Subject: Small camera drone for our gift and toy shops

Hello,

We sell to families and first-time pilots, and need a small quadcopter camera drone for living rooms and calm days outdoors. Buyers want to film themselves, bump into things and fly on. It is a cheap product, and we plan on 100,000 a year.

Ready to fly, it must fit our display box: 370 mm square and 70 mm high inside. It may weigh 150 g at most. Our USB charger takes single 3.7 V lithium packs with a BT2.0 plug. We count on 13 W in hover and at least 6 minutes in the air, and the pack must change without tools.

The camera looks ahead and sends 1080p video to a phone over WiFi. Our 2.4 GHz handset should reach 40 m in the open. At dusk the pilot must be able to tell nose from tail. On a low pack or a lost link, the craft must come down by itself, not drop.

Beginners fly into walls, so the blades must not touch a flat wall. A fall of 1 m onto a hard floor must not open the body or throw out the pack. Propellers will still break. A parent with a small screwdriver must be able to change one, and to see which one goes where. Many of our shops are in warm, damp places.

The maker is a toy moulder with its own electronics line. Its moulds may have two side slides at most, and assembly is by hand, with screwdrivers and small bench presses.

Please send us a design with its reasoning.

Regards,
Purchasing

---

## What the brief asks of the rotors

I design for 115 g. Hover then takes 0.115 × 9.81 / 4 = 0.28 N from each rotor. Steering and climbing need a reserve, so I want at least 1.5 times the weight at full power.

Six minutes at 13 W is 1.3 Wh. A 600 mAh cell at 3.7 V holds 2.2 Wh, of which I use 80 %.

The fall sets the other loads. The craft lands with 0.115 × 9.81 × 1 = 1.1 J. If the 15.8 g pack stops within 3.45 mm, it pushes on average with 0.0158 × 9.81 × 1 / 0.00345 = 45 N.

## Big slow propellers in a 370 mm box

| Choice | Taken | Alternative | Why it loses |
|---|---|---|---|
| Drive | Brushed motor, 6:1 gears, 137 mm propeller | Same motor, direct, propeller of about 65 mm | Ideal hover power rises by 137/65 = 2.1, to 27 W; 1.8 Wh then lasts 4 minutes |
| | | Brushless motors, direct | Four three-phase controllers, too dear here |
| Arms | Fixed, hollow, part of the two shells | Folding | The fixed craft already fits the box; hinges add pieces and flex the leads |
| Bumpers | Four outer bows | A full ring round each propeller | About 480 mm of ring against about 260 mm of loop, so much more mass; the open blades overrule this, see below |

The shafts stand 120 mm from the centre, on a square of 170 mm, which leaves 33 mm between neighbouring propellers. The bows bring the craft to 335 mm square. A flat wall meets them about 14 mm before it would reach a blade. The price is that the sides between the bows stay open, and a chair leg can still touch a propeller. So can a child's fingers or face, which outweighs the mass saved: each bow must be closed into a full ring that covers the blades' height, drawn in toward their tips where it passes its neighbours and the body. Its weight and its place in the camera's view are still open, and from above or below the blades stay within reach; whether they need a mesh there must be settled before release.

## From motor to propeller

| Per rotor | Needed | Available |
|---|---|---|
| Torque in hover | 3.4 mN·m | 4 mN·m at 1.2 A |
| Torque at full speed | 6.6 mN·m | 7 mN·m at 2 A |
| Full speed | 6,000 rpm | 36,000 / 6 = 6,000 rpm at 2 A with 3.7 V at the motor, which only a full cell gives |

The needs are estimates until a propeller has been measured. I expect full thrust of about 1.6 times the weight at 3.7 V, and 1.9 times on a full cell. The pieces add up to about 132 g, though, which would leave 1.6 × 115 / 132 = 1.4 at 3.7 V, short of the 1.5 that I want. Hover would then take 3.4 × 132 / 115 = 3.9 mN·m, almost all of the rated 4. So 132 − 115 = 17 g must come out of the pieces, plus whatever the rings add; where has to be worked out, as thinner walls cost strength in a fall.

- **Gears:** 9 and 54 teeth of module 0.3, on centres of 9.5 mm. The tooth force is 0.007 / 0.0081 = 0.86 N, which is small for plastic. The accuracy of the centres matters more, because the contact ratio falls from 1.39 to 1.12 if they open by 0.1 mm. One glass-filled carrier therefore holds both the motor and the bushes.
- **Shaft:** 1.97 mm in two bronze bushes, 8.5 mm apart between middles. The wheel overhangs the upper bush's middle by 3.65 mm, so with 0.86 / cos 20° = 0.92 N between the teeth, that bush carries 0.92 × 12.15 / 8.5 = 1.3 N. Lift pulls the shaft's head against a nylon washer.
- **Propeller:** two flats on the wheel's stem take the torque, and one screw from above holds it. Both hands fit every stem. One or two pips under each side of the hub match those under its arm.

The motor stands upright in the foot. Its lower 9.5 mm is bare, between two vents.

## Shells that stay shut in a crash

Two ABS shells with 1 mm walls meet 34 mm above the floor. Eleven screws join them. The outermost ones sit 36 mm short of the rotors, so at each arm's tip a stirrup on the upper shell snaps under a lug on the lower one.

The bumper's ring presses on the pod's collar. A barb on its skirt hooks under the stirrup's cross-bar, and the skirt keeps the stirrup from springing off. The bow is meant to give, and I expect it to start yielding at about 6 N of vertical push. At that force it would need 1.1 J / 6 N = 0.18 m to stop a 1 m fall, so landing on it would leave it bent. The closed ring must be sized to spring back.

## Changing the pack

The cell lies in a belly bay. It goes in 2.6 mm ahead of its place and is pushed back onto a fixed socket, so no lead moves. The door hooks in with a tab and shuts with a snap latch.

A flat 1 mm door would see about 117 MPa under the 45 N. Two ribs 4 mm high would bring that to about 40 MPa, which is close to the yield of ABS. But 45 N is the average; a springy stop peaks at about twice that, and 80 MPa is far past yield. The two ribs therefore stand 8 mm high beside the cell, which keeps the door at about 26 MPa along its length under 90 N. Across, its 1 mm floor spans 21.4 mm between the ribs and takes the load through a pad 16 mm wide and 30 mm long. If only the strip under the pad bears it, that makes 45 × (10.7 − 4) / (30 × 1² / 6) = 60 MPa, still too much. The latch is too weak as well. It takes half of the 90 N, and its crown, 8 mm wide and 1.2 mm thick, bends 2.9 mm away from the barb: 45 × 2.9 / (8 × 1.2² / 6) = 68 MPa. The door's floor, the latch, the tab and the shell's edges that hold them must be worked out for 90 N. A padded end wall, backed by two stops in the bay, is to keep the cell on its socket in a nose-first crash. Its pad is only 1 mm thick, which makes a harder stop, so this wall needs its own sum.

## Pieces, materials and moulds

| Piece | Material | Process | What it asks of the shape |
|---|---|---|---|
| Upper shell | ABS | Injection moulding | Two slides, for the flank slots |
| Lower shell | ABS | Injection moulding | One slide, for the lens hole |
| Battery door, button, lens barrel, bezel | ABS; bezel chrome plated | Injection moulding | No slides |
| Nose window | Tinted PC | Injection moulding | Gate on the hidden flange |
| Feet | Smoked ABS | Injection moulding | Two slides, for the vents |
| Bumpers | PP | Injection moulding | One slide, to free the barb |
| Propellers, two hands | PP | Injection moulding | Gated on the axis; the screw's hole removes the gate |
| Drive carrier | PA6-GF30 | Injection moulding | Motor seat and lower bush seat in the same mould half |
| Pinion; wheel with stem | PA6; acetal | Injection moulding | Teeth and bore in the same mould half |
| Rotor shaft | Stainless steel 420 | Cold heading, knurling, hardening, grinding | Knurl thinner than the journal |
| Boards | FR4 | Etching, placing, reflow | 0.8 mm thick |
| Pads | Foam | Die cutting | Plain outlines |

At 100,000 a year, moulds pay for every plastic piece.

## Boards, leads and bought parts

I buy the motors, bushes, washers, cell, 1080p lens module, cover glass, aerials, switch, connectors and 29 tapping screws.

The flight board lies over the battery bay. It carries the controller, inertial sensor, barometer, radio and four motor switches. A blocked motor would draw about 7 A, so the controller holds each one to 2 A, the full rating of its plug, with a 3 A fuse behind it. That rating is for 24 AWG leads; these are 28 AWG, so their heating at 2 A must be checked. The camera board sits behind the lens, and its WiFi aerial lies in the front right arm.

Each arm carries one motor pair and one light pair, pinched in slots of two ribs. Their plugs differ, so a light cannot go into a motor's socket. The front feet glow red and the rear ones green.

## Building and opening it

1. Press the pinion on the motor, then the motor and bushes into the carrier. Push the shaft up and press on the wheel.
2. Glue a light board into each foot, then put feet and drives on the lower shell. Two screws per corner hold both, the outer one driven through a hole in the wheel.
3. Fit the camera, power socket and boards, lay the leads and plug them in.
4. Lay the upper shell on its back with its window, light and button. Plug in the nose light, turn the lower shell over onto the upper one, snap the pods and drive the screws.
5. Add bumpers, propellers, cell and door.

To open the body, take off the propellers and bumpers, then the eleven screws, and spring the four stirrups off their lugs. A worn drive is changed as a unit.

## Against the brief

| Target | Verdict |
|---|---|
| 370 mm square, 70 mm high | Met: 335 mm and 61 mm |
| 150 g | Open until weighed: 115 g budget; the pieces add up to about 132 g, which leaves 150 − 132 = 18 g for closing the rings |
| 3.7 V pack, BT2.0 plug | Met for the charger; the estimated peak of 8.7 A is only just within the socket's 9 A, so it must be measured, and the motors' limit lowered if it runs over |
| 13 W in hover | Missed on paper until the 17 g, plus whatever the rings add, are out, then to be measured: 3.5 A × 3.7 V = 13 W at 115 g, but 13 × (132/115)^1.5 = 16 W at 132 g, which would miss it |
| 6 minutes | To be tested: 0.6 × 0.8 / 3.5 h = 8 minutes at 115 g, and between 6 and 7 at 132 g; with all 18 g in the rings, 8.2 × (115/150)^1.5 = 5.5 minutes would miss it, so weight must come out first |
| Pack change without tools | Open: the latch has a finger tab, but must get stronger and still open by hand; the pull on the plug is to be tried |
| 1080p over WiFi | Module chosen; the link is to be tested, and the camera supply chip's ball map checked before release |
| 40 m handset range | To be tested |
| Nose and tail at dusk | Red and green feet tell them apart; their brightness is to be tested |
| Comes down by itself | To be tested: the behaviour is specified, the firmware not yet written |
| Blades clear of a flat wall | Met at rest: about 14 mm, until a bow yields; how far it bends in when the craft hits a wall isn't shown, and must be worked out with the closed ring |
| 1 m fall | Missed on paper: the door's latch and floor are the weak spots and would yield; the rest is to be tested |
| Propeller change | Met: one screw, pips show the place |
| Warm, damp places | To be tested; the glass-filled carrier limits swelling at the gears |
| Two slides, hand assembly | Met as drawn: no mould has more than two; the closed ring must keep to that |
| Cheap, 100,000 a year | Not costed; pieces, moulds and assembly must be priced before release |

## Open blades, a weak door and 17 g too much

The model that follows has none of these three changes yet. The rings, and the door with its hold on the shell, hold up its release, and so does the weight, because hover already takes almost all of the motors' rated torque.

design.py (build123d, millimetres) builds the pieces and their assembly, and ends with product, the parts list, where each made piece names the folder of its shop programs. Its other words: bodies: what moves as one, the first standing still; joins: how the copies of a body hold; joints: a tree, each at 0 in the pose drawn; holds_by: the pair that keeps a setting, or hand, or load; stops: copies that meet at the end of a range; couples: gears, screws, belts and cables; followers: pushed along until they touch; cables: drawn only; order: each copy with the way it comes from, and how far; show: about six seconds of the product at work; yearly: how many are made in a year; spec: the ratings, loads, sizes and flows of such a product; turn: leaves its place by turning; drives: what moves each axis; tools: tool points with their payload; balances: it walks, flies, swims or balances. Part 1 of 2:

FILE: design.py
"""Small camera quadcopter: two moulded shells, four geared rotor drives, guards, feet, boards and battery."""

import functools
import itertools
import math

from build123d import *


# Layout. The nose points to -y. A pod's own frame has its origin under the rotor axis and +x outboard along the arm.
ROTOR_R = 120
ARM_ANGLES = {"front left": -45, "front right": -135, "rear right": 135, "rear left": 45}
CLOCKWISE = ("front left", "rear right")
SEAM_Z = 34
WALL, RIB, DRAFT = 1.0, 1.0, 0.6

# Fuselage: half outline at the seam (x, y), from the nose to the step behind the shoulder and on to the tail
SHOULDER_LINE = [(13, -75), (17.5, -62.5), (20.1, -49), (22, -36), (22.4, -25)]
WAIST_LINE = [(20, -17), (20, 0), (19.6, 18), (18.6, 33), (16.5, 46), (13.6, 55.5), (8, 62.2), (0, 64.5)]
FLANK_DRAFT = 4
# Canopy sections: y, crown height, half width at the springing, fullness
CANOPY = [(-76, 42, 15.5, 2.3), (-64, 48.7, 18.5, 2.4), (-52, 54.7, 21.1, 2.5), (-40, 59.1, 23.3, 2.6), (-28, 61.2, 24.7, 2.6), (-16, 61.3, 25.4, 2.6), (-4, 60.1, 25.7, 2.6),
          (8, 58.1, 25.5, 2.6), (20, 55.8, 25, 2.6), (32, 53.3, 24, 2.6), (44, 50.6, 23, 2.6), (56, 46.8, 21.6, 2.6), (68, 39.4, 19.5, 2.6)]
CANOPY_SPRING_Z, CANOPY_EDGE_R = 30, 2.6
# Sunk panel round the button: half outline of its rim, the plane of that rim, where the panel fades out and how it deepens
PANEL_LINE = [(14, 2), (13.2, 18), (12.5, 33), (11.3, 45), (8, 51), (0, 52.6)]
PANEL_RIM_Y, PANEL_RIM_Z, PANEL_RIM_TILT = 44, 49.3, 12
PANEL_FADE_Y, PANEL_FALL, PANEL_BEVEL = 13, 0.03, 2.2
# Nose: the bevelled brim, and the face that slopes back under it
BRIM_Y, BRIM_R, BRIM_LEAN = -54.5, 19.2, 22
FACE_Y, FACE_LEAN, CHIN_R = -62.8, 42, 8
BELLY_Z, BELLY_R = 18.5, 2.5
BILGE = [(SEAM_Z + 2, -0.15), (30, 0.3), (24, 1.2), (BELLY_Z, 3.2)]  # height, inset from the seam's outline

# Arms: sizes at two stations along the arm. The sloped side looks to the nose or tail, the upright side to the waist.
ARM_STATIONS = (50, 100)
ARM_SLOPE_SIDE = {"front": (12.7, 8.6), "rear": (10.8, 8.2)}
ARM_WAIST_SIDE, ARM_RIDGE = (7.9, 6.9), (3.4, 2.8)
ARM_RIDGE_Z = {"front": (44.8, 38.7), "rear": (43.4, 38.4)}
ARM_EDGE_Z = {"front": (43.8, 38.3), "rear": (41.4, 37.9)}
ARM_BAND_Z = {"front": (40.5, 36.3), "rear": (38.8, 36.3)}
ARM_FLOOR_Z, ARM_CHINE_Z, ARM_EDGE_R = 25.3, 27.6, 1.2
ARM_ROOT, ARM_TIP, ARM_STEP = 15, 117, 6
WAIST_R, WAIST_START = 20, 28
NECK_START, NECK_END, NECK_HALF = 96, 114, 9.5
# Gussets in the corners between flank and arm: corner x, y, z and size, at the seam, the top and the bottom
GUSSETS = {"front": ((21.4, -40.2, SEAM_Z, 3), (21.4, -28.2, 45, 1.4), (20.6, -38.2, 27.8, 2.2)), "rear": ((18.4, -34.8, SEAM_Z, 2.4), (18.6, -25.8, 43.4, 1.2), (17.7, -32.8, 27.8, 1.8))}

# Pods
POD_R, POD_SHOULDER_R, POD_SHOULDER_Z, POD_FLOOR_R, FOOT_SEAT_Z = 10.5, 8.8, 37.5, 9.3, 25
COLLAR_D, COLLAR_Z, BOSS_D, BOSS_Z, STEM_HOLE_D = 14.9, 41, 7.6, 42.1, 6.5
# A stirrup hangs from the tip of each upper pod and snaps under a lug of the lower one; the guard's skirt covers it and keeps it there
STIRRUP_ANGLE, STIRRUP_BAR, STIRRUP_EYE, EYE_X = 48, (29.1, 30.5), 4.2, 8.2  # heights of its cross-bar, width and inner end of its eye
LUG_ANGLE, LUG_CATCH, LUG_HEIGHT, LUG_Z = 22, 0.5, 2, STIRRUP_BAR[1] + 0.05
RECESS_ANGLE, RECESS_R, RECESS_Z = STIRRUP_ANGLE + 2, POD_R - WALL - 0.08, 31.2  # the lower pod's wall steps in behind the stirrup

# Openings in the upper shell
FLANK_SLOTS = [(-7, 49.2), (1.6, 48.6), (10.2, 48)]  # y, z
FLANK_SLOT, FLANK_SLOT_TILT, SLOT_R = (6.2, 2), -4, 0.5
ARM_SLOT_AT, ARM_SLOT = {"front": (50.5, 6.1), "rear": (50.5, 5.1)}, (6, 1.5)  # along the arm, toward its sloped side
WINDOW = ((-48.2, 3.5), (-31.6, 1.4))  # y and radius of its two ends
WINDOW_SUNK, WINDOW_FLANGE = 0.4, 1.4
WINDOW_SEAT = Plane((0, -41, 56.3), x_dir=(1, 0, 0)).rotated((16, 0, 0))
BUTTON_Y, BUTTON_Z, BUTTON_D, BUTTON_TILT = 28.3, 53.6, 9.6, -14
BUTTON_TOP = Plane((0, 0, BUTTON_Z)).rotated((BUTTON_TILT, 0, 0))
BUTTON_SLEEVE_Z, BUTTON_FLANGE_D, BUTTON_TRAVEL, BUTTON_KEY = 49.5, 11.8, 0.25, 1.6
BUTTON_FLOAT = 0.5  # between flange and sleeve, so that the closed shells never press the switch
BUTTON_FLANGE_Z = BUTTON_SLEEVE_Z - BUTTON_FLOAT
PLAY, CATCH_PLAY = 0.15, 0.2  # round moulded pieces in their openings, and behind their barbs

# Camera
LENS_Y, LENS_Z, BARREL_D, BEZEL_BORE, BEZEL_LENGTH, LENS_D = -65, 28.3, 14.6, 11.2, 2.2, 9.4
BARREL_LENGTH, GLASS_D, GLASS_T, SENSOR_SIDE, LENS_LENGTH, LENS_COLLAR_D = 16, 12, 0.6, 8.5, 9, 10.6
SENSOR_RIB_Z, SENSOR_RIB_GAP = -12.5, 4.4  # two ribs flank each corner of the square sensor
EAR_WIDEST_Z = 0.4 - BARREL_LENGTH

# Propeller sections: radius, leading edge (x, z), trailing edge (x, z), thickness, camber
BLADE = [(0, (-6.4, 51.4), (6.4, 51.4), 2.6, 0), (3.1, (-6.4, 52.1), (6.4, 50.6), 2.3, 0.2), (6.3, (-6.4, 52.5), (6.9, 49.6), 1.8, 0.55),
         (9.4, (-6.4, 52.6), (9, 48.1), 1.4, 1), (12.6, (-6.4, 52.5), (13.6, 45.5), 1.15, 1.5), (68.8, (-5.7, 51.8), (5.5, 49.8), 0.85, 0.5)]
BLADE_TIP_R, BLADE_TIP_RAKE = 2.8, 1.6
BLADE_EDGE = 0.7  # as thin as the melt fills
HUB_FOOT_Z, HUB_RECESS_D, HUB_RECESS_Z, STEM_D = 47.6, 3.4, 51.3, 5.5
SPIGOT_D, SPIGOT_FLATS, SPIGOT_Z, HUB_HOLE_D = 3.7, 3, 50.4, 1.6
PIP_D, PIP_HEIGHT, PIP_PITCH, HUB_PIP_X, ARM_PIP_U = 1.2, 0.4, 2.2, 4.8, 93  # one pip under an A propeller and its arm, two under a B

# Guard: ring and skirt round the pod, then the loop's sections: x, y, width, height of the top
RING_R, RING_Z, SKIRT_R, SKIRT_Z, SKIRT_WIDEST_Z, SKIRT_ANGLE = 9.5, 38.9, 11.9, 27.5, 30.8, 194
SKIRT_CORNER_R, STRUT_BLEND_R = 2.5, 1
LOOP = [(3.8, 7.3, 7.2, 37.4), (14.6, 17.1, 5.5, 37.2), (26, 26, 3.8, 38), (38.4, 35, 2.7, 39.8), (49.5, 42.6, 2.1, 42.6), (57, 47, 1.9, 45.5), (63, 48.8, 1.8, 48.2),
        (68.3, 47.1, 1.8, 50.2), (72.2, 42.6, 2, 50.3), (76, 35.3, 2.7, 48.6), (79.7, 25.8, 3.9, 47.4), (82.7, 12.9, 4.8, 47), (83.7, 0, 5, 47)]
LOOP_UNDERSIDE = [(11, SKIRT_WIDEST_Z), (24, 31.9), (40, 34), (56, 37), (70, 40.7), (77, 43.6), (82, 45.4), (88, 45.7)]  # radius, height
LOOP_DEPTH, STRUT_WALL, CORED_ROWS, GROOVE_Z = 7.5, 1, 4, 36
BARB_ANGLE, BARB_CATCH, BARB_Z = 34, 0.4, STIRRUP_BAR[0] - 0.1  # on the skirt's free edge, which gives
GUARD_KEY_Z, GUARD_KEY_GAP = LUG_Z + LUG_HEIGHT + 0.4, 1.4

# Foot: each outline is two circles (x, radius) and their tangents
FOOT_TIP, FOOT_TIP_R, FOOT_TIP_Z = ((-9.7, 5.6), (-8.6, 5.4)), 3, 3
FOOT_NECK, FOOT_NECK_Z = ((-9.7, 7.6), (-1.2, 7.3)), 22
FOOT_FLANGE, FOOT_LAND = (((-11, 7.8), (-0.3, 8)), ((-12.6, 7.8), (0, 9))), 0.6
FOOT_VENT, FOOT_VENT_AT = (2.2, 7), (FOOT_NECK[0][0], 13.5)  # a slot in each side, where the motor's can is bare
FOOT_WALL = 0.95

# Rotor drive
MODULE, PINION_TEETH, GEAR_TEETH, DEDENDUM, CENTRES = 0.3, 9, 54, 1.4, 9.5
# Tooth forms: profile shift, addendum, and what is added to the thickness. Contact ratio 1.39 and backlash 0.08; 1.12 with the centres 0.1 wide
PINION_FORM, GEAR_FORM = (0.4, 1, 0.02), (-0.3, 1.1, -0.08)
RATIO, MOTOR_X = GEAR_TEETH / PINION_TEETH, -CENTRES
MOTOR_D, MOTOR_L, MOTOR_SHAFT_D, MOTOR_SHAFT_L, MOTOR_Z, MOTOR_SEAT_L = 8.5, 20, 1, 5, 30, 10.5
CRUSH_RIBS, CRUSH_RIB, MOTOR_LEDGE_Z = 4, 0.7, MOTOR_Z - MOTOR_L - 0.3
MOTOR_KNURL, PINION_GRIP = (10, 0.06, 3.6), 0.05  # the knurl's flutes, their depth and their length; interference at its crests
PINION_Z, PINION_WIDTH, GEAR_Z, GEAR_WIDTH, GEAR_RIM_D, GEAR_HOLE_D = 31.2, 3.4, 31.9, 2, 13.6, 3
BUSH_BORE, BUSH_D, BUSH_L, TOWER_D, TOWER_Z = 2, 5, 2.5, 7, (19.5, 30.5)
SHAFT_D, SHAFT_L, SHAFT_POINT, SHAFT_HEAD, WASHER, END_PLAY = BUSH_BORE - 0.03, 18.5, 0.3, (3.6, 0.8), (2.2, 5, 0.3), 0.3
SHAFT_Z = TOWER_Z[0] - END_PLAY - WASHER[2]
KNURL_D, KNURL_GRIP, JOURNAL_L, SHAFT_STEP = 1.7, 0.09, TOWER_Z[1] - SHAFT_Z, 0.3  # the crests bite 0.04 at the least, with both pieces at their limits
LOCK_GROOVE_D, LOCK_GROOVE = 1.45, (15, 15.8)  # the wheel's bore closes again in this groove, and locks on its edge
PRESS = 0.05  # interference of the plastic seats; crush ribs and the guard's ring have twice that
PLATE_Z, PLATE_T = FOOT_SEAT_Z + WALL, 1
FOOT_SCREWS, FOOT_BOSS_D, WIRE_RING_R = (-17.6, 5.25), 3.2, 6.6
PLATE = ((FOOT_SCREWS[0], 2.8), (1, 6.3))
FOOT_PINCH = 0.1  # the foot's bosses end so far under the plate, which then grips the shell's floor

# Tapping screws (diameter, length), their pilot holes and bosses
SHELL_SCREW, NOSE_SCREW, FOOT_SCREW, HUB_SCREW = (1.7, 5), (1.7, 6), (1.4, 4), (1.4, 5)
PILOT, HUB_PILOT_Z = {1.7: 1.35, 1.4: 1.1}, HUB_RECESS_Z - HUB_SCREW[1] - 0.8
SCREW_BOSS_D, SCREW_WELL_D, SCREW_WELL_WALL, SCREW_HOLE_D = 3.6, 3.6, 0.9, 2
ARM_SCREWS, NOSE_SCREWS, TAIL_SCREW = (44, 84), [(12, -44.5), (-12, -44.5)], (0, 54)
ARM_RIB_U, ARM_RIB_Z, HORN = 70, 28.4, (1.1, 1.3)
LANE_V, LANE_Z, LANE_SLOT, LANE_PITCH = 4.2, 31, 1.1, 0.6  # where the leads run in an arm, and the slots that pinch each pair side by side

# Battery, its bay and door
BATTERY, BATTERY_CAP, BATTERY_Y = (20, 43, 9), 3, 14.3
BATTERY_ENDS = (BATTERY_Y - BATTERY[1] / 2, BATTERY_Y + BATTERY[1] / 2)
BAY_HALF, BAY_Y, BAY_GAP, BAY_OPENINGS = 11.4, (-11, 42), 10, ((-5.5, 11.5), (14.5, 31.5))
DOOR_HALF, DOOR_R, DOOR_TAB, LATCH_WIDTH, LATCH_HEIGHT, LATCH_LEG, LATCH_GAP, LATCH_BARB = 11.8, 2, (8, 1.6), 8, 9, 1, 1.4, 0.7
DOOR_Y = (BAY_Y[0] - WALL, BAY_Y[1] + WALL)
LATCH_RAMP = (1.2, 2.6)  # on the latch's crown: it pushes the door home as it shuts
DOOR_RIB_X, DOOR_RIB_HEIGHT, DOOR_CROSS_RIB = BATTERY[0] / 2 + 0.25, 8, 2.5  # the door is a tray, whose side ribs bear the cell's peak of 90 N
END_WALL_Y, END_WALL_Z = DOOR_Y[0] + 2 * LATCH_LEG + LATCH_GAP + 0.2, 29.5  # its padded end wall takes the cell in a crash
END_STOP_X, END_STOP_Z = 8, 27  # two stops in the bay back that wall
PAD, END_PAD, PAD_R, PAD_SQUEEZED = (16, 30, 2.5), (18, 8, 1), 1, 1.7
BATTERY_Z = BELLY_Z + WALL + PAD_SQUEEZED
BAY_Z = BATTERY_Z + BATTERY[2]
POWER_PLUG, POWER_KEY, POWER_SOCKET, POWER_LEAD_D = (5.6, 3.4, 3), 0.9, (7, 5, 4.4), 1.3
SOCKET_LIP = 1  # the socket stands in a pocket, between lips that take the push and pull of the plug
POWER_SOCKET_AT = (0, BATTERY_ENDS[1] + SOCKET_LIP, BATTERY_Z + BATTERY[2] / 2)
CHEEK_Z = POWER_SOCKET_AT[2] - POWER_SOCKET[2] / 2 - WALL
BATTERY_SLIDE = POWER_PLUG[1] - SOCKET_LIP + 0.2  # the cell goes in so far ahead of its place, and is pushed back onto the socket

# Boards and what stands on them, in the product's x and y
BOARD_T, BOARD_R, BOARD_HOLE_D = 0.8, 2, 2
FLIGHT_BOARD, FLIGHT_AT = (30, 48), (0, 13, 36)
FLIGHT_HOLES = [(x, FLIGHT_AT[1] + y) for x in (11.8, -11.8) for y in (20.8, -20.8)]
CAMERA_BOARD, CAMERA_AT = (30, 27), (0, -27, 25)
CAMERA_POSTS = [(12.2, -37.6), (-12.2, -16.4), (-12.2, -37.6), (12.2, -16.4)]
CAMERA_HOLES = CAMERA_POSTS[:2]
LIGHT_D, LIGHT_PADS, LIGHT_PAD_D = 6.6, [(-0.9, -1.7), (0.9, -1.7)], 0.6
FOOT_LIGHT_AT, NOSE_LIGHT_AT = (MOTOR_X, 0, 3.6), (0, -44, 50)
# Plug families: pins, pitch, length, back and front of the socket from its pins, height, height when mated, hole
PH = (2, 2, 5.9, 1.7, 2.8, 6, 8, 0.75)
PICO_2 = (2, 1.25, 4.25, 2.05, 1.15, 4.2, 5.7, 0.5)
PICO_3 = (3, 1.25, 5.5, 2.05, 1.15, 4.2, 5.7, 0.5)
SIDES = {"front left": (1, -1), "front right": (-1, -1), "rear right": (-1, 1), "rear left": (1, 1)}
MOTOR_SOCKETS = {name: (12.3 * x, FLIGHT_AT[1] + 14.3 * y, -90 * x) for name, (x, y) in SIDES.items()}  # x, y, turn
LIGHT_SOCKETS = {name: (12.7 * x, FLIGHT_AT[1] + 7.7 * y, 90 * x) for name, (x, y) in SIDES.items()} | {"nose": (4.5, -8.6, 0)}
LINK_SOCKETS = {"flight": (-4, -8.6, 0), "camera": (-12.7, -27, -90)}
BATTERY_PADS, BATTERY_PAD_D = [(2.2, 34.8), (-2.2, 34.8)], 1.1
BAROMETER, BAROMETER_AT, BAROMETER_FOAM = (2.5, 2, 0.95), (11.8, 13), (5, 10, 3)
AERIAL_AT, AERIAL_D, AERIAL_LEGS = (-12.8, 13), 0.8, (12, 19)
WIFI_AERIAL, WIFI_AERIAL_U, WIFI_MODULE_AT, RIBBON_SOCKET_AT = (18, 6, 0.3), 58, (-1.5, -22.6), (0, -36)
SWITCH = (6, 3.5, 5, 3.5)  # side, body height, height, button diameter
FLIGHT_TOP, CAMERA_TOP = FLIGHT_AT[2] + BOARD_T, CAMERA_AT[2] + BOARD_T

UP = (Align.CENTER, Align.CENTER, Align.MIN)


# Small helpers


def tan(degrees):
    return math.tan(math.radians(degrees))


def polar(r, degrees):
    return r * math.cos(math.radians(degrees)), r * math.sin(math.radians(degrees))


def level(z):
    return Plane.XY.offset(z)


def pin(d, z0, z1, draft=0.0, mode=Mode.ADD):
    """A round feature of diameter d at z0, which narrows by the draft toward z1."""
    radii = (d / 2, d / 2 - abs(z1 - z0) * tan(draft))[:: 1 if z1 > z0 else -1]
    with Locations((0, 0, min(z0, z1))):
        Cone(*radii, abs(z1 - z0), align=UP, mode=mode) if draft else Cylinder(d / 2, abs(z1 - z0), align=UP, mode=mode)


def bore(d, z0, z1, draft=0.0):
    pin(d, z0, z1, draft, Mode.SUBTRACT)


def block(x, y, z, draft=0.0, mode=Mode.ADD):
    """A block between two x, two y and two z, which narrows by the draft from the first z to the second."""
    lean = abs(z[1] - z[0]) * tan(draft)
    ends = [Wire.make_polygon([(x[0] + d, y[0] + d, h), (x[1] - d, y[0] + d, h), (x[1] - d, y[1] - d, h), (x[0] + d, y[1] - d, h)]) for d, h in ((0, z[0]), (lean, z[1]))]
    add(Solid.make_loft(ends, ruled=True) if draft else Solid.extrude(Face(ends[0]), (0, 0, z[1] - z[0])), mode=mode)


def sector(profile, angle):
    """A profile (radius, height) revolved through an angle that lies evenly about +x."""
    with BuildPart() as piece:
        with BuildSketch(Plane.XZ.rotated((0, 0, -angle / 2))):
            Polygon(*profile, align=None)
        revolve(axis=Axis.Z, revolution_arc=angle)
    return piece.part


def pips(count, z):
    """A row of pips along y, under a face at height z."""
    with GridLocations(0, PIP_PITCH, 1, count):
        pin(PIP_D, z + WALL / 2, z - PIP_HEIGHT, 5)


def around(middle, size):
    return middle - size / 2, middle + size / 2


def inset(points, d):
    """An open line of points, moved d to its left."""
    sides = [Vector(a[1] - b[1], b[0] - a[0]).normalized() for a, b in zip(points, points[1:])]
    ways = [(a + b) / (1 + a.dot(b)) for a, b in zip(sides[:1] + sides, sides + sides[-1:])]
    return [(p[0] + d * w.X, p[1] + d * w.Y) for p, w in zip(points, ways)]


def both_sides(half):
    """A half outline that ends on the centre line, with its mirror image."""
    return half + [(-x, y) for x, y in half[-2::-1]]


def egg(first, second, grow=0.0):
    """Two circles (x, radius) on the x axis, with their tangents."""
    (x0, r0), (x1, r1) = (first[0], first[1] + grow), (second[0], second[1] + grow)
    c = (r0 - r1) / (x1 - x0)
    s = math.sqrt(1 - c * c)
    a, b, e, f = (x0 + r0 * c, r0 * s), (x0 + r0 * c, -r0 * s), (x1 + r1 * c, -r1 * s), (x1 + r1 * c, r1 * s)
    return Face(Wire([Edge.make_three_point_arc(a, (x0 - r0, 0), b), Edge.make_line(b, e), Edge.make_three_point_arc(e, (x1 + r1, 0), f), Edge.make_line(f, a)]))


def pod(name):
    """Where a pod's frame lies in the product."""
    return Rot(0, 0, ARM_ANGLES[name]) * Pos(ROTOR_R, 0, 0)


def on_arm(name, u, v=0.0, z=0.0):
    """The point u along an arm and v toward its waist side."""
    return (pod(name) * Pos(u - ROTOR_R, v if name in CLOCKWISE else -v, z)).position


def all_four(front, rear):
    """Two shapes drawn at the front left, mirrored to the four corners."""
    left = [front, rear.mirror(Plane.XZ)]
    return left + [shape.mirror(Plane.YZ) for shape in left]


def face_plane(t=0.0):
    """The sloping face under the brim, moved t inward; its normal points into the body."""
    return Plane((0, FACE_Y, SEAM_Z), x_dir=(1, 0, 0), z_dir=(0, 1, tan(FACE_LEAN))).offset(t)


PODS = [pod(name) for name in ARM_ANGLES]
SPIGOTED_SCREWS = [tuple(on_arm(name, u))[:2] for name in ARM_ANGLES for u in ARM_SCREWS] + [TAIL_SCREW]


# The skin. Each body takes t, how far it lies under the outer surface; inner ones run on past the seam.


def plan(z, d):
    """The fuselage's outline at height z, d inside its outline at the seam."""
    points = [Vector(x, y, z) for x, y in inset(both_sides(SHOULDER_LINE + WAIST_LINE), d)]
    n = len(SHOULDER_LINE)
    return Wire([Edge.make_spline(points[:n]), Edge.make_line(points[n - 1], points[n]), Edge.make_spline(points[n:-n]),
                 Edge.make_line(points[-n - 1], points[-n]), Edge.make_spline(points[-n:]), Edge.make_line(points[-1], points[0])])


def canopy(t, sunk=False):
    """The hump; sunk gives the floor of the panel."""
    sections = []
    for k, (y, crown, half, full) in enumerate(CANOPY):
        before, after = CANOPY[max(k - 1, 0)], CANOPY[min(k + 1, len(CANOPY) - 1)]
        rise, spread = [(after[i] - before[i]) / (after[0] - before[0]) for i in (1, 2)]
        high = crown - CANOPY_SPRING_Z - t * math.hypot(1, rise) - sunk * PANEL_FALL * (y - PANEL_FADE_Y)
        wide = half - t * math.hypot(1, spread)
        ways = [polar(1, 15 * i) for i in range(13)]
        reach = [(abs(c) ** full + abs(s) ** full) ** (-1 / full) for c, s in ways]
        arch = [Vector(wide * r * c, y, CANOPY_SPRING_Z + high * r * s) for (c, s), r in zip(ways, reach)]
        sections.append(Wire([Edge.make_spline(arch, parameters=list(range(13))), Edge.make_line(arch[-1], arch[0])]))
    return Solid.make_loft(sections)


def panel(t):
    """What the sunk panel takes out of the hump."""
    outlines = []
    for dz in (-2.6, 6):
        rim = inset(both_sides(PANEL_LINE), -dz * PANEL_BEVEL)
        points = [Vector(x, y, PANEL_RIM_Z - 1.1 * t + dz - (y - PANEL_RIM_Y) * tan(PANEL_RIM_TILT)) for x, y in rim]
        outlines.append(Wire([Edge.make_spline(points), Edge.make_line(points[-1], points[0])]))
    return Solid.make_loft(outlines, ruled=True).cut(canopy(t, sunk=True))


@functools.cache
def upper_fuselage(t):
    """Flanks, canopy, brim and panel."""
    with BuildPart() as body:
        add(Solid.make_loft([plan(z, t + (z - SEAM_Z) * tan(FLANK_DRAFT)) for z in (SEAM_Z - t, 64)], ruled=True))
        add(canopy(t), mode=Mode.INTERSECT)
        fillet(body.faces().sort_by(Axis.Z)[-1].edges().sort_by(Axis.Y)[1:], CANOPY_EDGE_R - t)
        with BuildSketch(level(SEAM_Z - 3)):
            with Locations((0, BRIM_Y - 3 * tan(BRIM_LEAN))):
                with Locations((0, -3)):
                    Rectangle(60, 60, align=(Align.CENTER, Align.MAX))
                Circle(BRIM_R - t / math.cos(math.radians(BRIM_LEAN)), mode=Mode.SUBTRACT)
                Rectangle(60, 6, align=(Align.CENTER, Align.MAX), mode=Mode.SUBTRACT)
        extrude(amount=21, dir=(0, tan(BRIM_LEAN), 1), mode=Mode.SUBTRACT)
        add(panel(t), mode=Mode.SUBTRACT)
    return body.part


def arm_corners(u, end, t, upper):
    """The corners (across, height) of the upper or lower half of an arm's section, u from the centre."""
    at = lambda sizes: sizes[0] + (sizes[1] - sizes[0]) * (u - ARM_STATIONS[0]) / (ARM_STATIONS[1] - ARM_STATIONS[0])
    flare = WAIST_R - math.sqrt(WAIST_R**2 - max(WAIST_START - u, 0) ** 2)
    neck = math.sin(math.pi / 2 * min(max((u - NECK_START) / (NECK_END - NECK_START), 0), 1)) ** 2
    slope_side = -at(ARM_SLOPE_SIDE[end]) * (1 - neck) - NECK_HALF * neck
    waist_side = at(ARM_WAIST_SIDE) * (1 - neck) + NECK_HALF * neck + flare - t * flare / (WAIST_R - flare)
    if upper:
        band = at(ARM_BAND_Z[end]) - 0.5 * neck
        corners = [(waist_side + 0.3, SEAM_Z - 3), (waist_side - 0.1 * (band - SEAM_Z), band), (waist_side - 2.5 - 2 * neck, at(ARM_EDGE_Z[end])),
                   (-at(ARM_RIDGE), at(ARM_RIDGE_Z[end])), (slope_side + 0.2, SEAM_Z + 1.6), (slope_side - 0.375, SEAM_Z - 3)]
    else:
        corners = [(slope_side - 0.3, SEAM_Z + 3), (slope_side + 0.64, ARM_CHINE_Z), (0.6 * slope_side - 0.6 - neck, ARM_FLOOR_Z),
                   (waist_side - 2.2, ARM_FLOOR_Z), (waist_side - 0.64, ARM_CHINE_Z), (waist_side + 0.3, SEAM_Z + 3)]
    return inset(corners, t)


def arms(t, upper):
    """The four arms above or below the seam."""
    lofts = []
    for end in ("front", "rear"):
        sections = []
        for u in range(ARM_ROOT, ARM_TIP + 1, ARM_STEP):
            corners = [(u, v, z) for v, z in arm_corners(u, end, t, upper)]
            with BuildLine() as outline:
                Polyline(corners) if t else FilletPolyline(corners, radius=ARM_EDGE_R)
                Line(corners[-1], corners[0])
            sections.append(outline.wire())
        arm = Solid.make_loft(sections).split(level(SEAM_Z - t if upper else SEAM_Z + t), Keep.TOP if upper else Keep.BOTTOM)
        lofts.append(arm.rotate(Axis.Z, ARM_ANGLES["front left"]))
    return all_four(*lofts)


def gussets(upper):
    """The bevels where the arms' sloped sides meet the flanks."""
    wedge = lambda x, y, z, size: Wire.make_polygon([(x - 1.6, y - 1.1 * size, z), (x + size + 0.7, y - size + 0.2, z), (x - 1.6, y + 2.5, z)])
    return all_four(*[Solid.make_loft([wedge(*seam), wedge(*(top if upper else bottom))], ruled=True) for seam, top, bottom in GUSSETS.values()])


def upper_pod(t):
    """A pod's dome, collar and boss."""
    with BuildPart() as dome:
        with BuildSketch(Plane.XZ):
            with BuildLine():
                side = RadiusArc((POD_R - t, SEAM_Z), (POD_SHOULDER_R - 0.5 * t, POD_SHOULDER_Z - t), -5 + t)
                collar = Polyline(side @ 1, (COLLAR_D / 2 - t, POD_SHOULDER_Z - t), (COLLAR_D / 2 - 1.05 * t, COLLAR_Z - 1 - 0.3 * t))
                edge = RadiusArc(collar @ 1, (COLLAR_D / 2 - 1 - 0.35 * t, COLLAR_Z - t), -1 + 0.7 * t)
                if t:
                    Polyline(edge @ 1, (0, COLLAR_Z - t), (0, SEAM_Z - t), (POD_R - 0.95 * t, SEAM_Z - t), side @ 0)
                else:
                    flat = Line(edge @ 1, (BOSS_D / 2 + 1.2, COLLAR_Z))
                    blend = TangentArc(flat @ 1, (BOSS_D / 2, BOSS_Z), tangent=(-1, 0))
                    Polyline(blend @ 1, (0, BOSS_Z), (0, SEAM_Z), side @ 0)
            make_face()
        revolve(axis=Axis.Z)
    return dome.part


def lower_pod(t):
    """A pod's bowl, with the pad that the foot sits on."""
    with BuildPart() as bowl:
        with BuildSketch(Plane.XZ):
            Polygon((0, FOOT_SEAT_Z + t), (POD_FLOOR_R - 0.7 * t, FOOT_SEAT_Z + t), (POD_R - 0.3 - t, SKIRT_Z + 0.2 * t), (POD_R - 0.95 * t, SEAM_Z + t), (0, SEAM_Z + t), align=None)
        revolve(axis=Axis.Z)
        loft([Pos(0, 0, z) * egg(*FOOT_FLANGE[1], grow - t) for z, grow in ((FOOT_SEAT_Z + t, 0), (ARM_CHINE_Z + 1, 0.05))])
    return bowl.part


@functools.cache
def upper_skin(t):
    with BuildPart() as skin:
        add(upper_fuselage(t))
        split(bisect_by=face_plane(-t))
        add(arms(t, upper=True))
        with Locations(*PODS):
            add(upper_pod(t))
    return skin.part


@functools.cache
def lower_skin(t):
    with BuildPart() as skin:
        add(Solid.make_loft([plan(z + t * (z == BELLY_Z), d + t * (1 - 0.1 * (z == BELLY_Z))) for z, d in BILGE]))
        split(bisect_by=level(SEAM_Z + t), keep=Keep.BOTTOM)
        split(bisect_by=face_plane(t))
        fillet(skin.faces().sort_by(Axis.Z)[0].edges().sort_by(Axis.Y)[0], CHIN_R - t)
        keel = skin.faces().filter_by(lambda face: face.normal_at().Z < -0.6)
        fillet([edge for edge in keel.edges() if abs(edge.center().X) > 1 or edge.center().Y > 0], BELLY_R - t)
        add(arms(t, upper=False))
        with Locations(*PODS):
            add(lower_pod(t))
    return skin.part


# Shells


def window_outline(grow, z):
    return Pos(0, 0, z) * egg(*WINDOW, grow).rotate(Axis.Z, 90)


def window_seat_z(y, under):
    """The height at y of a plane that lies under the window's seat."""
    return WINDOW_SEAT.offset(-under).intersect(Axis((0, y, 0), (0, 0, 1))).Z


def flank_slots():
    """The three slots, right across the fuselage."""
    with BuildPart() as slots:
        with BuildSketch(Plane.YZ):
            with Locations(*FLANK_SLOTS):
                RectangleRounded(*FLANK_SLOT, SLOT_R, rotation=FLANK_SLOT_TILT)
        extrude(amount=22, both=True)
    return slots.part


def stirrup():
    """It hangs from the rim, with a lead-in on the inside of its cross-bar."""
    inner, outer, low = POD_R - WALL, POD_R, STIRRUP_BAR[0]
    return sector([(inner, SEAM_Z), (inner + 0.05, low + 0.6), (inner + 0.4, low), (outer - 0.05, low), (outer, SEAM_Z)], STIRRUP_ANGLE)


def stirrup_eye():
    """It runs on up through the dome, where it keys the guard."""
    with BuildPart() as eye:
        block((EYE_X, POD_R + 1), around(0, STIRRUP_EYE), (STIRRUP_BAR[1], RING_Z), -DRAFT)
    return eye.part


def make_upper_shell():
    with BuildPart() as window_pad:
        loft([window_outline(WINDOW_FLANGE - 0.2, 50), window_outline(WINDOW_FLANGE, 62)])
        split(bisect_by=WINDOW_SEAT)
    with BuildPart() as boss:  # cored as deep as its pin may reach
        pin(SCREW_BOSS_D - 0.2, SEAM_Z, 62, -DRAFT)
        bore(PILOT[SHELL_SCREW[0]], SEAM_Z, SEAM_Z + 3)
        bore(PILOT[SHELL_SCREW[0]], SEAM_Z + 3, SEAM_Z + 13, DRAFT)
    with BuildPart() as room:
        add(upper_skin(WALL))
        add(window_pad.part, mode=Mode.SUBTRACT)
        with Locations(*SPIGOTED_SCREWS, *NOSE_SCREWS):
            add(boss.part, mode=Mode.SUBTRACT)
        with Locations((0, BUTTON_Y)):
            bore(BUTTON_D + 2 * (PLAY + WALL), BUTTON_SLEEVE_Z, 58, -DRAFT)
    with BuildPart() as shell:
        add(upper_skin(0))
        add(gussets(upper=True))
        add(room.part, mode=Mode.SUBTRACT)
        with Locations(*PODS):
            add(stirrup())
        with BuildPart(mode=Mode.SUBTRACT):
            with Locations(*PODS):
                add(stirrup_eye())
                pin(STEM_HOLE_D, COLLAR_Z - WALL, BOSS_Z + 1)
                pin(STEM_HOLE_D + 1.2, COLLAR_Z - WALL - 0.15, COLLAR_Z - WALL / 2, 45)  # lead-in for the stem
            with Locations((0, BUTTON_Y)):
                pin(BUTTON_D + 2 * PLAY, BUTTON_SLEEVE_Z - 1, 58, DRAFT)
            block(around(0, BUTTON_KEY + 2 * PLAY), (BUTTON_Y - BUTTON_D, BUTTON_Y), (BUTTON_SLEEVE_Z - 1, BUTTON_SLEEVE_Z + 1.8))  # keyway for the button
            extrude(window_outline(0, 50), 13, dir=(0, 0, 1))
            add(flank_slots())
            with BuildSketch(level(SEAM_Z + 2)):
                for name, angle in ARM_ANGLES.items():
                    u, v = ARM_SLOT_AT[name.split()[0]]
                    with Locations(on_arm(name, u, -v)):
                        RectangleRounded(*ARM_SLOT, SLOT_R, rotation=angle)
            extrude(amount=12)
    return shell.part


def arm_ribs(end):
    """Ribs across the front left arm: one ties each screw well to the walls and grips the leads in two slots, and one has horns that hold the upper shell in line."""
    top = SEAM_Z - 0.6
    with BuildPart() as ribs:
        for u in (*ARM_SCREWS, ARM_RIB_U):
            trough = arm_corners(u, end, WALL / 2, upper=False)
            sides = [(v + (chine_v - v) * (z - top) / (z - chine_z), top) for (v, z), (chine_v, chine_z) in ((trough[0], trough[1]), (trough[-1], trough[-2]))]
            horns = []
            if u == ARM_RIB_U:
                (left, _), (right, _), (width, high) = *sides, HORN
                horns = [(right - 0.7, top), (right - 1, SEAM_Z + high), (right - 0.8 - width, SEAM_Z + high), (right - 1 - width, ARM_RIB_Z),
                         (left + 1.1 + width, ARM_RIB_Z), (left + 0.9 + width, SEAM_Z + high), (left + 1.1, SEAM_Z + high), (left + 0.7, top)]
            with BuildPart() as rib:
                with BuildSketch(Plane.YZ.offset(u)):
                    Polygon(sides[0], *trough[1:-1], sides[1], *horns, align=None)
                extrude(amount=RIB, both=True)
                block(around(u, RIB + 0.1), (-16, 16), (ARM_FLOOR_Z, SEAM_Z + 2), DRAFT, Mode.INTERSECT)
        for u, v in itertools.product(ARM_SCREWS, (-LANE_V, LANE_V)):
            block(around(u, 2 * RIB), around(v, LANE_SLOT), (LANE_Z - 0.5, SEAM_Z), mode=Mode.SUBTRACT)
            block(around(u, 2 * RIB), around(v, LANE_SLOT - 0.2), (top - 1, SEAM_Z), -20, Mode.SUBTRACT)
        block(around(ARM_SCREWS[0], 2 * RIB), (-16, -LANE_V - 1.8), (ARM_RIB_Z, SEAM_Z), -DRAFT, Mode.SUBTRACT)  # way for the aerial's lead
    return ribs.part.rotate(Axis.Z, ARM_ANGLES["front left"])


def bay(t):
    """The battery bay's room, grown by t."""
    with BuildPart() as room:
        block(around(0, 2 * (BAY_HALF + t)), (BAY_Y[0] - t, BAY_Y[1] + t), (BELLY_Z + WALL / 2, BAY_Z + t), DRAFT)
    return room.part


def door_outline(grow):
    with BuildSketch() as outline:
        with Locations((0, sum(DOOR_Y) / 2)):
            RectangleRounded(2 * (DOOR_HALF + grow), DOOR_Y[1] - DOOR_Y[0] + 2 * grow, DOOR_R + grow)
    return outline.sketch


def lens_hole(length):
    with BuildPart() as hole:
        with BuildSketch(Plane.XZ.offset(-LENS_Y - BARREL_LENGTH)):
            with Locations((0, LENS_Z)):
                Circle(BARREL_D / 2 + PLAY)
        extrude(amount=length)
    return hole.part


def screw_wells():
    """Each shell screw's place, the floor under it, and the top of its well."""
    return [(at, BELLY_Z if at == TAIL_SCREW else ARM_FLOOR_Z, SEAM_Z) for at in SPIGOTED_SCREWS] + [(at, BELLY_Z, SEAM_Z - WALL) for at in NOSE_SCREWS]


def lug():
    back, tip = RECESS_R - 0.6, POD_R - WALL + LUG_CATCH
    return sector([(back, LUG_Z), (tip, LUG_Z), (tip, LUG_Z + 0.4), (RECESS_R, LUG_Z + LUG_HEIGHT), (back, LUG_Z + LUG_HEIGHT)], LUG_ANGLE)


def stirrup_recess():
    """The room for the stirrup and the guard's barb in the lower pod's tip, round the lug."""
    low, high, inner = FOOT_SEAT_Z - 0.5, SEAM_Z + 1, RECESS_R - WALL - 0.2
    return sector([(RECESS_R - 0.07, low), (POD_R + 1, low), (POD_R + 1, high), (inner, high), (inner, RECESS_Z), (RECESS_R, RECESS_Z)], RECESS_ANGLE).cut(lug())


def socket_pocket():
    """The room for the power socket, which drops in through the bay's roof."""
    (width, length, height), (_, y, z) = POWER_SOCKET, POWER_SOCKET_AT
    with BuildPart() as pocket:
        block(around(0, width + 0.05), around(y + length / 2, length + 0.05), (z - height / 2, BAY_Z + 2), -DRAFT)
    return pocket.part


def make_lower_shell():
    floor = BELLY_Z + WALL
    with BuildPart() as brow:  # the face runs on up into the arch of the upper shell
        add(upper_fuselage(WALL + PLAY))
        split(bisect_by=face_plane(WALL), keep=Keep.BOTTOM)
        split(bisect_by=face_plane())
        split(bisect_by=level(SEAM_Z))
    with BuildPart() as shell:
        add(lower_skin(0))
        add(gussets(upper=False))
        add(lower_skin(WALL), mode=Mode.SUBTRACT)
        add(brow.part)
        add(lens_hole(BARREL_LENGTH + 5), mode=Mode.SUBTRACT)

        # Ribs, screw wells with their spigot rings, and posts for the boards
        with BuildPart() as fittings:
            add(all_four(arm_ribs("front"), arm_ribs("rear")))
            for at, base, top in screw_wells():
                with Locations(at):
                    pin(SCREW_WELL_D + 2 * SCREW_WELL_WALL + 0.2, base + WALL / 2, top + 0.8 * (top == SEAM_Z), DRAFT)
            with Locations(*CAMERA_POSTS):
                pin(SCREW_BOSS_D, floor - WALL / 2, CAMERA_AT[2], DRAFT)
            with Locations(*FLIGHT_HOLES):
                pin(SCREW_BOSS_D + 0.2, floor - WALL / 2, FLIGHT_AT[2], DRAFT)
            add(bay(WALL))
            extrude(Pos(0, 0, floor - WALL / 2) * door_outline(PLAY + WALL), 1.5 * WALL)  # ledge for the door
            with Locations(*PODS):  # the wall behind each stirrup
                inner = RECESS_R - WALL
                add(sector([(inner - 0.06, FOOT_SEAT_Z + WALL / 2), (inner + 0.5, FOOT_SEAT_Z + WALL / 2), (RECESS_R + 0.3, SKIRT_Z), (RECESS_R + 0.3, RECESS_Z), (inner, RECESS_Z)], RECESS_ANGLE + 14))
                add(lug())
            for name in ARM_ANGLES:
                with Locations(pod(name) * Pos(ARM_PIP_U - ROTOR_R, 0)):
                    pips(1 if name in CLOCKWISE else 2, ARM_FLOOR_Z)
        with BuildPart(mode=Mode.SUBTRACT):
            for at, base, top in screw_wells():
                with Locations(at):
                    pin(SCREW_WELL_D + 0.2, base - 1, top - WALL, DRAFT)
                    pin(SCREW_HOLE_D, base, top)
                    pin(SCREW_BOSS_D - 0.05, top, top + 1, -8)
            for holes, z in ((CAMERA_HOLES, CAMERA_AT[2]), (FLIGHT_HOLES, FLIGHT_AT[2])):
                with Locations(*holes):
                    pin(PILOT[SHELL_SCREW[0]], z + BOARD_T - SHELL_SCREW[1] - 0.5, z + 1)

            # Battery bay, a cage with gaps for the door's latch and tab
            add(bay(0))
            extrude(Pos(0, 0, BELLY_Z - 1) * door_outline(PLAY), 1 + WALL)
            block(around(0, BAY_GAP), (DOOR_Y[0] - 2, BATTERY_ENDS[0]), (floor, BAY_Z + 2), -DRAFT)
            block(around(0, BAY_GAP), (BAY_Y[1] - 1, DOOR_Y[1] + 2), (floor, CHEEK_Z), DRAFT)
            for y in BAY_OPENINGS:
                block(around(0, 2 * (BAY_HALF + WALL) + 1), y, (BELLY_Z + 3 * WALL, BAY_Z + 2), -DRAFT)

            # Openings for the drives, the feet's bosses and the leads
            with BuildSketch(level(FOOT_SEAT_Z - 1)):
                with Locations(*PODS):
                    add(egg((MOTOR_X, WIRE_RING_R), (0, TOWER_D / 2 + 0.1)))
                    add(egg(*[(x, FOOT_BOSS_D / 2 + 0.1) for x in FOOT_SCREWS]))
            extrude(amount=3)
            with BuildSketch(level(PLATE_Z)):  # each carrier's seat runs on into the arm's higher floor
                with Locations(*PODS):
                    add(egg(*PLATE, PLAY))
            extrude(amount=PLATE_T)
            with Locations(*PODS):
                add(stirrup_recess())

        # Stops for the door's end wall, and cheeks that hold the power socket and stop the cell's cap, with a slot for plug and leads
        y = POWER_SOCKET_AT[1]
        with BuildPart():
            for x in (-END_STOP_X, END_STOP_X):
                block(around(x, RIB + 0.1), (BAY_Y[0] - WALL / 2, BATTERY_ENDS[0] - BATTERY_SLIDE - PLAY), (BAY_Z + WALL / 2, END_STOP_Z), DRAFT)
            block(around(0, POWER_SOCKET[0] + 2 * WALL + 0.2), (y - SOCKET_LIP, BAY_Y[1] + WALL / 2), (BAY_Z + WALL / 2, CHEEK_Z), DRAFT)
        with BuildPart(mode=Mode.SUBTRACT):
            add(socket_pocket())
            block(around(0, POWER_PLUG[0] + 0.5), (y - 2, DOOR_Y[1] + 0.1), (floor + 1.5, BAY_Z + 2), DRAFT)
    return shell.part


def make_battery_door():
    top, front, rear = BELLY_Z + WALL, *DOOR_Y
    leg, crown, catch = LATCH_LEG, BELLY_Z + LATCH_HEIGHT, top + CATCH_PLAY
    with BuildPart() as door:
        extrude(Pos(0, 0, BELLY_Z) * door_outline(0), WALL)
        block(around(0, LATCH_WIDTH + 2), (front - 1, front + leg + LATCH_GAP), (BELLY_Z - 1, top + 1), mode=Mode.SUBTRACT)
        block(around(0, DOOR_TAB[0]), (rear - 2, rear), (top, catch))
        block(around(0, DOOR_TAB[0]), (rear - 2, rear + DOOR_TAB[1]), (catch, catch + 1.1))
        # The tray: a rib along each side of the cell, a cross rib at the tab, and the end wall
        for side in (-1, 1):
            block(sorted((side * DOOR_RIB_X, side * (DOOR_RIB_X + 0.95))), (END_WALL_Y - RIB, rear - 1.5), (top, top + DOOR_RIB_HEIGHT), DRAFT)
        block(around(0, 2 * DOOR_RIB_X + RIB), around(rear - 2.2, RIB), (top, top + DOOR_CROSS_RIB), DRAFT)
        block(around(0, 2 * DOOR_RIB_X + RIB), (END_WALL_Y - RIB - 0.15, END_WALL_Y), (top, END_WALL_Z), DRAFT)
        chamfer(door.faces().sort_by(Axis.Z)[-1].edges().sort_by(Axis.Y)[0], 0.4)
        # The latch: a U spring with a ramp, a barb and a finger tab on its free leg
        with BuildSketch(Plane.YZ):
            inner, (run, rise) = front + leg + LATCH_GAP, LATCH_RAMP
            Polygon((front + 0.05, BELLY_Z - 1.2), (front + leg + 0.05, BELLY_Z - 1.2), (front + leg + 0.15, crown - rise - 0.2), (front + leg + 0.8, crown - leg - 0.2),
                    (inner - 0.08, crown - leg - 0.2), (inner, top - 0.5), (inner + leg, top - 0.5), (inner + leg, crown), (front + 0.15 + run, crown), (front + 0.15, crown - rise),
                    (front + 0.1, catch + 2.4), (front - PLAY - LATCH_BARB, catch + 0.5), (front - PLAY - LATCH_BARB, catch), (front, catch), align=None)
        extrude(amount=LATCH_WIDTH / 2, both=True)
    return door.part


def make_window():
    with BuildPart() as flange:
        extrude(window_outline(WINDOW_FLANGE - 0.2, 48), 15, dir=(0, 0, 1))
        split(bisect_by=WINDOW_SEAT, keep=Keep.BOTTOM)
        split(bisect_by=WINDOW_SEAT.offset(-WALL - 0.05))
    with BuildPart() as window:
        loft([window_outline(-0.02, 50), window_outline(-0.2, 63)])
        add(canopy(WINDOW_SUNK), mode=Mode.INTERSECT)
        split(bisect_by=WINDOW_SEAT)
        add(flange.part)
        for y in around(NOSE_LIGHT_AT[1], LIGHT_D - 1.6):  # posts for the light board
            with Locations((0, y)):
                pin(1.5, window_seat_z(y, WALL / 2), NOSE_LIGHT_AT[2] + BOARD_T, 1)
    return window.part


def make_power_button():
    with BuildPart() as hollow:
        pin(BUTTON_D - 2 * WALL, BUTTON_FLANGE_Z - WALL, BUTTON_Z + 2, 1)
        split(bisect_by=BUTTON_TOP.offset(-WALL), keep=Keep.BOTTOM)
        bore(2.4, FLIGHT_TOP + SWITCH[2], BUTTON_Z + 3, -DRAFT)
    with BuildPart() as button:
        pin(BUTTON_D, BUTTON_FLANGE_Z, BUTTON_Z + 2, DRAFT)
        split(bisect_by=BUTTON_TOP, keep=Keep.BOTTOM)
        chamfer(button.faces().sort_by(Axis.Z)[-1].edges(), 0.3)
        pin(BUTTON_FLANGE_D, BUTTON_FLANGE_Z - WALL, BUTTON_FLANGE_Z)  # flange
        add(hollow.part, mode=Mode.SUBTRACT)
        pin(2.4, FLIGHT_TOP + SWITCH[2], BUTTON_FLANGE_Z - WALL, -DRAFT)  # stem
        block(around(0, BUTTON_KEY), (-BUTTON_D / 2 - 0.9, -BUTTON_D / 2 + 0.5), (BUTTON_FLANGE_Z, BUTTON_FLANGE_Z + 1.5))  # key
    return button.part

# Camera. These pieces have their axis along z, and the bezel's front on z = 0.


def make_lens_barrel():
    seat, ear_y, (x, ear_z) = -WALL - GLASS_T, SEAM_Z - WALL / 2 - LENS_Z, (NOSE_SCREWS[0][0], LENS_Y - NOSE_SCREWS[0][1])
    with BuildPart() as ears:  # forked, and clamped between the shells by the nose screws
        for z in (-BARREL_LENGTH - 8, -BARREL_LENGTH + 8):
            block(around(0, 4 * x), around(ear_y, WALL + 0.1), (EAR_WIDEST_Z, z), DRAFT)
        with BuildSketch(Plane.XZ):
            Polygon((4.5, 6 - BARREL_LENGTH), (x + 2.6, EAR_WIDEST_Z), (x + 2.5, ear_z - 2.2), (x - 2.6, ear_z - 2.2), (4.5, -BARREL_LENGTH), align=None)
            with Locations((x, ear_z - 2)):
                SlotCenterToCenter(4, SCREW_HOLE_D, rotation=90, mode=Mode.SUBTRACT)
            mirror(about=Plane.YZ)
        extrude(amount=BARREL_D, both=True, mode=Mode.INTERSECT)
    with BuildPart() as ribs:  # they pass the module's round collar and hold its square sensor level
        shoulder, rear = -BEZEL_LENGTH - WALL, SENSOR_RIB_Z
        pin(BARREL_D - WALL, rear, shoulder)
        bore(LENS_COLLAR_D + 0.15, shoulder, rear, -DRAFT)
        bore(BARREL_D - 2 * WALL + 0.2, rear, rear + 1.2, 40)
        block(around(0, SENSOR_SIDE + 0.02), around(0, SENSOR_SIDE + 0.02), (shoulder, rear), -DRAFT, Mode.SUBTRACT)
        block(around(0, SENSOR_SIDE), around(0, SENSOR_SIDE), (rear + 1.5, rear), -20, Mode.SUBTRACT)
        with PolarLocations(0, 2, angular_range=180):
            block(around(0, BARREL_D), around(0, SENSOR_RIB_GAP), (shoulder, rear), -DRAFT, Mode.SUBTRACT)
    with BuildPart() as barrel:
        pin(BARREL_D, -BARREL_LENGTH, -BEZEL_LENGTH, DRAFT)
        pin(GLASS_D + 0.15, -BEZEL_LENGTH, seat)
        add(ears.part)
        bore(BARREL_D - 2 * WALL, -BARREL_LENGTH, -BEZEL_LENGTH - WALL, DRAFT)
        bore(LENS_D + 0.1, -BEZEL_LENGTH - WALL, seat)
        add(ribs.part)
    return barrel.part


def make_lens_bezel():
    with BuildPart() as bezel:
        pin(BARREL_D - 0.1, -BEZEL_LENGTH, 0, 1)
        fillet(bezel.edges().sort_by(Axis.Z)[-1], 0.4)
        bore(GLASS_D + 0.25, -BEZEL_LENGTH, -WALL)
        bore(BEZEL_BORE + 0.6, 0, -WALL, 17)
    return bezel.part


def make_cover_glass():
    with BuildPart() as glass:
        pin(GLASS_D, -WALL - GLASS_T, -WALL)
    return glass.part


def make_lens_module():
    shoulder = -BEZEL_LENGTH - WALL
    with BuildPart() as module:
        with BuildSketch(Plane.XZ):
            with BuildLine():
                front = RadiusArc((0, -1.8), (LENS_D / 2, -2.5), 16)
                Polyline(front @ 1, (LENS_D / 2, shoulder), (LENS_COLLAR_D / 2, shoulder), (LENS_COLLAR_D / 2, shoulder - 1.2), (3.8, shoulder - 2), (3.8, -7), (0, -7), front @ 0)
            make_face()
        revolve(axis=Axis.Z)
        block(around(0, SENSOR_SIDE), around(0, SENSOR_SIDE), (-7, -2 - LENS_LENGTH))
    return module.part


# Propellers, guards and feet, in the pod's frame


def camber_line(r, leading, trailing, camber):
    """Points through the middle of the blade that points to -y, each with its share of the chord."""
    return [(f, Vector(leading[0] + (trailing[0] - leading[0]) * f, -r, leading[1] + (trailing[1] - leading[1]) * f + 4 * camber * f * (1 - f)))
            for f in (0, 0.1, 0.3, 0.5, 0.7, 0.9, 1)]


def blade_section(r, leading, trailing, thick, camber):
    line = camber_line(r, leading, trailing, camber)
    body = lambda f: math.sin(math.pi * (f**0.75 if r else f)) ** 0.7 if 0 < f < 1 else 0
    top, bottom = [Edge.make_spline([point + Vector(0, 0, way * (BLADE_EDGE + (thick - BLADE_EDGE) * body(f)) / 2) for f, point in line], parameters=[f for f, _ in line])
                   for way in (1, -1)]
    return Wire([top, Edge.make_line(top @ 1, bottom @ 1), bottom, Edge.make_line(bottom @ 0, top @ 0)])


def double_flat(play):
    """The section of the spigot that drives a propeller."""
    with BuildSketch() as section:
        Circle(SPIGOT_D / 2 + play)
        Rectangle(SPIGOT_FLATS + 2 * play, 2 * SPIGOT_D, mode=Mode.INTERSECT)
    return section.sketch


@functools.cache
def clockwise_propeller():
    tip, (leading, _), (trailing, _) = BLADE[-1][:3]
    with BuildSketch() as blade_end:
        Polygon((leading - 0.7, -tip + 6), (leading + 0.15, -tip + BLADE_TIP_RAKE), (trailing - 0.15, -tip + 0.1), (trailing + 1.8, -tip + 6), align=None)
        fillet(blade_end.vertices().sort_by(Axis.Y)[:2], BLADE_TIP_R)
    with BuildPart() as propeller:
        for rows in (BLADE[:-1], BLADE[-2:]):
            with PolarLocations(0, 2):
                add(Solid.make_loft([blade_section(*row) for row in rows]))
        with BuildSketch(level(HUB_FOOT_Z)):
            with PolarLocations(0, 2):
                add(Pos(0, 1 - tip) * Rectangle(24, 9, mode=Mode.PRIVATE) - blade_end.sketch)
        extrude(amount=8, mode=Mode.SUBTRACT)
        pin(STEM_D, HUB_FOOT_Z, BLADE[0][1][1], -1)
        bore(HUB_RECESS_D, HUB_RECESS_Z, HUB_RECESS_Z + 3, -2)
        bore(HUB_HOLE_D, SPIGOT_Z, HUB_RECESS_Z)
        extrude(Pos(0, 0, HUB_FOOT_Z) * double_flat(0.04), SPIGOT_Z - HUB_FOOT_Z, mode=Mode.SUBTRACT)
    return propeller.part


def hub_pips(count):
    with GridLocations(2 * HUB_PIP_X, 0, 2, 1):
        pips(count, SPIGOT_Z + 0.1)


def make_propeller_a():
    """Turns clockwise, seen from above."""
    with BuildPart() as propeller:
        add(clockwise_propeller())
        hub_pips(1)
    return propeller.part


def make_propeller_b():
    """Turns anticlockwise, seen from above."""
    other_hand = mirror(clockwise_propeller(), Plane.YZ)
    with BuildPart() as propeller:
        add(other_hand)
        hub_pips(2)
    return propeller.part


def under_guard(lift=0.0):
    """All that lies under the guard's loop."""
    with BuildPart() as under:
        with BuildSketch(Plane.XZ):
            with BuildLine():
                rise = Spline([(r, z + lift) for r, z in LOOP_UNDERSIDE])
                Polyline(rise @ 1, (LOOP_UNDERSIDE[-1][0], 10), (0, 10), (0, SKIRT_WIDEST_Z + lift), rise @ 0)
            make_face()
        revolve(axis=Axis.Z)
    return under.part.rotate(Axis.Z, 180)


def loop_body(t=0.0, part=slice(None)):
    """Both struts and the bow, or a part of them, t under their surface and before the underside is cut."""
    rows = LOOP + [(x, -y, *rest) for x, y, *rest in LOOP[-2::-1]]
    line = [row[:2] for row in rows]
    run = [0, *itertools.accumulate(map(math.dist, line, line[1:]))]
    sections = []
    for (x, y, width, top), out in zip(rows, inset(line, 1)):
        way = (Vector(out) - Vector(x, y)).normalized()
        half = width / 2 - t * min(width / 3.8, 1)  # the walls thin where the strut gets slim
        corners = ((-1, top - LOOP_DEPTH), (-1, top), (1, top), (1, top - LOOP_DEPTH))
        sections.append([Vector(x, y, z - t) + way * side * (half + (top - 1.5 - z) * tan(2)) for side, z in corners])
    rails = [Edge.make_spline(list(points), parameters=run[part]) for points in zip(*sections[part])]
    sides = [Face.make_surface_from_curves(a, b) for a, b in zip(rails, rails[1:] + rails[:1])]
    return Solid(Shell(sides + [Face(Wire.make_polygon(sections[part][k])) for k in (0, -1)]))


def strut_roots(t):
    return [loop_body(t, part) for part in (slice(CORED_ROWS), slice(-CORED_ROWS, None))]


def guard_hollow(grow=0.0):
    """The room for the pod inside the guard's skirt."""
    with BuildPart() as room:
        with BuildSketch(Plane.XZ):
            with BuildLine():
                dome = RadiusArc((POD_R + 0.12 + grow, SEAM_Z), (POD_SHOULDER_R + 0.15 + grow, POD_SHOULDER_Z + grow), -5)
                Polyline(dome @ 1, (0, POD_SHOULDER_Z + grow), (0, 20), (POD_R + 0.35 + grow, 20), dome @ 0)
            make_face()
        revolve(axis=Axis.Z)
    return room.part.rotate(Axis.Z, 180)
